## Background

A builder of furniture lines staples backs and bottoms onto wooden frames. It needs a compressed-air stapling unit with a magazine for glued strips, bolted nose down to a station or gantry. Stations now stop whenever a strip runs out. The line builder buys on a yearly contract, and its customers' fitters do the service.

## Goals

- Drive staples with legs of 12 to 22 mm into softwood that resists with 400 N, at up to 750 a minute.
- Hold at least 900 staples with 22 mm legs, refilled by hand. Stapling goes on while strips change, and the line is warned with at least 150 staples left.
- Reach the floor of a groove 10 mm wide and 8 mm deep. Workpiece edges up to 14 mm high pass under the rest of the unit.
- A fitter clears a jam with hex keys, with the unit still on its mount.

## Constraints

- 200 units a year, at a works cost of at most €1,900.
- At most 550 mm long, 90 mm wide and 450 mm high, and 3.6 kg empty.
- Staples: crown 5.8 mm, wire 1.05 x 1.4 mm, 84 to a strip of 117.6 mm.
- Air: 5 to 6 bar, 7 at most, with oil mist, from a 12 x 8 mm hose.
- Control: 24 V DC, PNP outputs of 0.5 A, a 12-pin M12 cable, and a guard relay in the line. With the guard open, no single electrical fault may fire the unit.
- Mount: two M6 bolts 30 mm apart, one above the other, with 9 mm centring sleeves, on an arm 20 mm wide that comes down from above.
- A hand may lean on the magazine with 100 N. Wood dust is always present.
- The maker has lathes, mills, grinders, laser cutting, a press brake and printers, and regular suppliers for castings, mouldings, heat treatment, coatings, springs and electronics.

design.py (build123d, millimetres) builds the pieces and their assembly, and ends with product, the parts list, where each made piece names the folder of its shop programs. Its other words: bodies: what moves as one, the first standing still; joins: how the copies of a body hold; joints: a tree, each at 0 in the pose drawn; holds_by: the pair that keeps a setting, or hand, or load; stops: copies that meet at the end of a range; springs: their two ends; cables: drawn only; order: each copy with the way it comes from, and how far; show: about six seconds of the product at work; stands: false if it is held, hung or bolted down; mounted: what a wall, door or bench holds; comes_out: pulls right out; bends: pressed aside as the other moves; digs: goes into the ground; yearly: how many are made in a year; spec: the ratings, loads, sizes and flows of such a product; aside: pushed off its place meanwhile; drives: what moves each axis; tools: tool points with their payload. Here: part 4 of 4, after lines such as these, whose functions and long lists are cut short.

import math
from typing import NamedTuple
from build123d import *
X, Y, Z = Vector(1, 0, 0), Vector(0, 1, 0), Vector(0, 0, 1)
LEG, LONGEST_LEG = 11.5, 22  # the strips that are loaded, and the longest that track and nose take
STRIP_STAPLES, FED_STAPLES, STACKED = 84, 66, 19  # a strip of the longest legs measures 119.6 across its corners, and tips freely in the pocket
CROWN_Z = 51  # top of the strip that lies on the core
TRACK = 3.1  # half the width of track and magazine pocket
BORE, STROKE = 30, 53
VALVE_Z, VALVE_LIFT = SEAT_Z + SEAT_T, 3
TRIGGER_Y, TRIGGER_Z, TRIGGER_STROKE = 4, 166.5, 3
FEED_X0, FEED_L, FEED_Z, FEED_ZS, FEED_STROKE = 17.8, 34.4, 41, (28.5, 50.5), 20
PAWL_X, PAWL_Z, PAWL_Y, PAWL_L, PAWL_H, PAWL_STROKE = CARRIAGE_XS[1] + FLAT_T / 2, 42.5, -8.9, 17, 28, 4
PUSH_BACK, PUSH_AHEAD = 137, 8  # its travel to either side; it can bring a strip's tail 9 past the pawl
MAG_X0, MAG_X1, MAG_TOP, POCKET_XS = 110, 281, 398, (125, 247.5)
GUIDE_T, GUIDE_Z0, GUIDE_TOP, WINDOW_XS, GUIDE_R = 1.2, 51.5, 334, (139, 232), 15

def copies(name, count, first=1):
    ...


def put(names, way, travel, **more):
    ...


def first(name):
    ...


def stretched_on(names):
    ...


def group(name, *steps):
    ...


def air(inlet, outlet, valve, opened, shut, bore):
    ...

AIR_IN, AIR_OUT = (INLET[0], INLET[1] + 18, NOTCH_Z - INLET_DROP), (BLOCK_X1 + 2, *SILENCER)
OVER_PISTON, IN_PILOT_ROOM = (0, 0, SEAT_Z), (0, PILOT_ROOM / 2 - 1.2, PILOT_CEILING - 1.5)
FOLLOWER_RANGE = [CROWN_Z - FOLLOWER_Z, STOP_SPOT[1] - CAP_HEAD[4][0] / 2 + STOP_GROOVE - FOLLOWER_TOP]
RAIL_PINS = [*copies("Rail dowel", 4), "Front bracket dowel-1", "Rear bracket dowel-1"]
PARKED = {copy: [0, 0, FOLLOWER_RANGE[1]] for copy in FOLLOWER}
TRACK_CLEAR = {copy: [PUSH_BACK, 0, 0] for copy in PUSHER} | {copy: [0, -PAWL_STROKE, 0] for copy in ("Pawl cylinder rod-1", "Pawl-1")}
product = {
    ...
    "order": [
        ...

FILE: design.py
        group("pawl cylinder", {"put": ["Pawl cylinder-1", "Pawl cylinder rod-1"]}, put("Pawl-1", Y, 10), put(copies("Pawl barb", 2), Z, 10)),
        group("carriage", first("Carriage-1"), put(copies("Guide bush", 2), -X, 25), put(copies("Guide bush", 2, first=3), X, 25), put("@pawl cylinder", -Y, 25), put("Pawl nut-1", -X, 20), put(["Long pawl screw-1", "Short pawl screw-1"], X, 35)),
        group("feeder", first("Feeder cheek-1"), put(copies("Track dowel", 2), -X, 15), put(copies("Guide rod", 2), X, 10),
              put("@feeder cylinder", -Y, 20), put(copies("Feeder cylinder screw", 2), -Y, 25), put("@carriage", X, 80), put("Rod post-1", X, 10)),
        group("pusher cylinder", {"put": ["Pusher cylinder-1", "Pusher cylinder rod-1"]}, put(copies("Pusher barb", 2), Z, 10), put(copies("Cylinder switch", 2), Y, 15), stretched_on(copies("Switch band", 2))),
        group("rail", first("Far rail-1"), put(RAIL_PINS, Y, 20), put(["Front bracket-1", "Rear bracket-1"], Y, 10), put(copies("Bracket screw", 3), Y, 20),
              put("Core-1", -Y, 15), put("Pusher-1", Z, 35), put("Slotted rail-1", -Y, 15), put(copies("Rail screw", 4), Y, 20),
              put("@feeder", -Y, 20), put(copies("Post screw", 2), -Y, 35), put("Short cheek screw-1", Y, 20), put("Hanger-1", Y, 10), put(copies("Long cheek screw", 2), Y, 35), put("Tube bush-1", Y, 15),
              put("Slider-1", -Y, 15), put(copies("Slider washer", 2), -Y, 10), put(copies("Slider screw", 2), -Y, 20),
              put("Feed sensor-1", Y, 30), put("Sensor nut-1", Y, 35),
              put("@pusher cylinder", -X, 40), put("Cylinder nut-1", X, 30), put("Rod nut-1", X, 20), put("Dog-1", X, 170), put(copies("Dog screw", 2), Y, 30),
              put("Rail cover-1", Z, 20), put(copies("Rail cover screw", 2), -Y, 10)),
        {"put": ["@rail"], "path": [[4.5, 0, 0], [0, 0, -75]]},
        put(copies("Lower nose screw", 2), -X, 25),
        put(copies("Hanger screw", 2), -Z, 70),
        put("Stay-1", X, 10),
        put(copies("Stay foot screw", 2), X, 40),
        group("follower", first("Follower-1"), put("Grip-1", -Y, 10), put(copies("Grip screw", 2), Y, 25)),
        group("socket", first("Box lid-1"), put("Socket-1", Z, 25), put("Socket nut-1", -Z, 25)),
        group("connector", first("Connector box-1"), put("Gland-1", -Z, 15), put("@socket", Z, 25), put(copies("Lid screw", 4), Z, 15)),
        group("magazine", first("Back plate-1"), put(["Front spacer-1", "Rear spacer-1"], -Y, 10), put(copies("Spacer screw", 6), Y, 15),
              put("Sensor rail-1", Y, 10), put(copies("Sensor rail screw", 2), -Y, 20), put("Parking clip-1", Y, 15), put("Clip washer-1", Y, 10), put("Clip screw-1", Y, 10), put("Stop screw-1", -Y, 15), put("Stop nut-1", Y, 10),
              put("@follower", -Y, 20), put("Glide pad-1", Y, 15), put("Flag-1", Y, 15), put(copies("Flag screw", 2), Y, 15), put("Level sensor-1", Y, 10), put(copies("Level sensor screw", 2), Y, 15),
              put(["Front guide-1", "Rear guide-1"], -Y, 30), put(copies("Guide screw", 8), -Y, 15)),
        put("@magazine", Z, 150),
        put(copies("Magazine washer", 4), Y, 10),
        put([*copies("Magazine screw", 4), *copies("Stay screw", 2)], Y, 25),
        put("Silencer-1", X, 15),
        put("@connector", -X, 25),
        put(copies("Box screw", 2), Y, 20),
        put("Board-1", Y, 10),
        put(copies("Cover standoff", 2), Y, 15),
        group("valve cover", first("Valve cover-1"), put("Grommet-1", X, 10)),
        put("@valve cover", Y, 30),
        put(copies("Valve cover screw", 2), Y, 10),
        # Strips go in over the guides, under the parked follower; the first goes on down the track.
        *[{"put": [name], "path": [[POCKET_XS[0] + 1, 0, 0], [0, 0, GUIDE_TOP + 1 - CROWN_Z + LEG], [0, -20, 0]], "aside": PARKED | TRACK_CLEAR} for name in ("Staple-1", "Fed strip-1")],
        *[{"put": [name], "path": [[0, 0, GUIDE_TOP + 1 - CROWN_Z - k * LEG], [0, -20, 0]], "aside": PARKED} for k, name in enumerate(copies("Staple strip", STACKED))],
    ],
    "show": [
        {"move": {"trigger": TRIGGER_STROKE, "main valve": VALVE_LIFT}, "seconds": 0.2},
        {"move": {"driver": STROKE - CROWN_Z - 0.1}, "seconds": 0.1},
        {"move": {"driver": STROKE, "staple": CROWN_Z + 0.1}, "seconds": 0.4},
        {"move": {"trigger": 0, "main valve": 0}, "seconds": 0.2},
        {"move": {"driver": 0}, "seconds": 0.4},
        {"move": {"pusher": PUSH_BACK}, "seconds": 1.2},
        {"move": {"pusher": 0}, "seconds": 1.2},
        {"move": {"pawl": PAWL_STROKE}, "seconds": 0.2},
        {"move": {"feeder": FEED_STROKE, "follower": FOLLOWER_RANGE[1]}, "seconds": 1},
        {"move": {"pawl": 0}, "seconds": 0.2},
        {"move": {"feeder": 0, "follower": 0}, "seconds": 1},
    ],
    "stands": False,
    "mounted": ["Head body-1"],
    "digs": ["Staple-1"],
    "spec": {
        "size": [484, 74, 398], "grams": 2900, "volts": 24,  # empty, and without the parking clip's tongue
        "loads": [
            *[{"in": copy, "bar": 7} for copy in ("Head body-1", "Valve block-1", "Sleeve-1")],
            {"on": "Back plate-1", "newtons": 100, "way": list(Y), "at": [sum(POCKET_XS) / 2, TRACK, GUIDE_TOP + 30]},  # a hand leans on the magazine
        ],
        "flows": [
            air(AIR_IN, OVER_PISTON, "main valve", VALVE_LIFT, 0, 5),
            air(OVER_PISTON, AIR_OUT, "main valve", 0, VALVE_LIFT, 4),
            air(AIR_IN, IN_PILOT_ROOM, "trigger", 0, TRIGGER_STROKE, 2),
        ],
    },
}
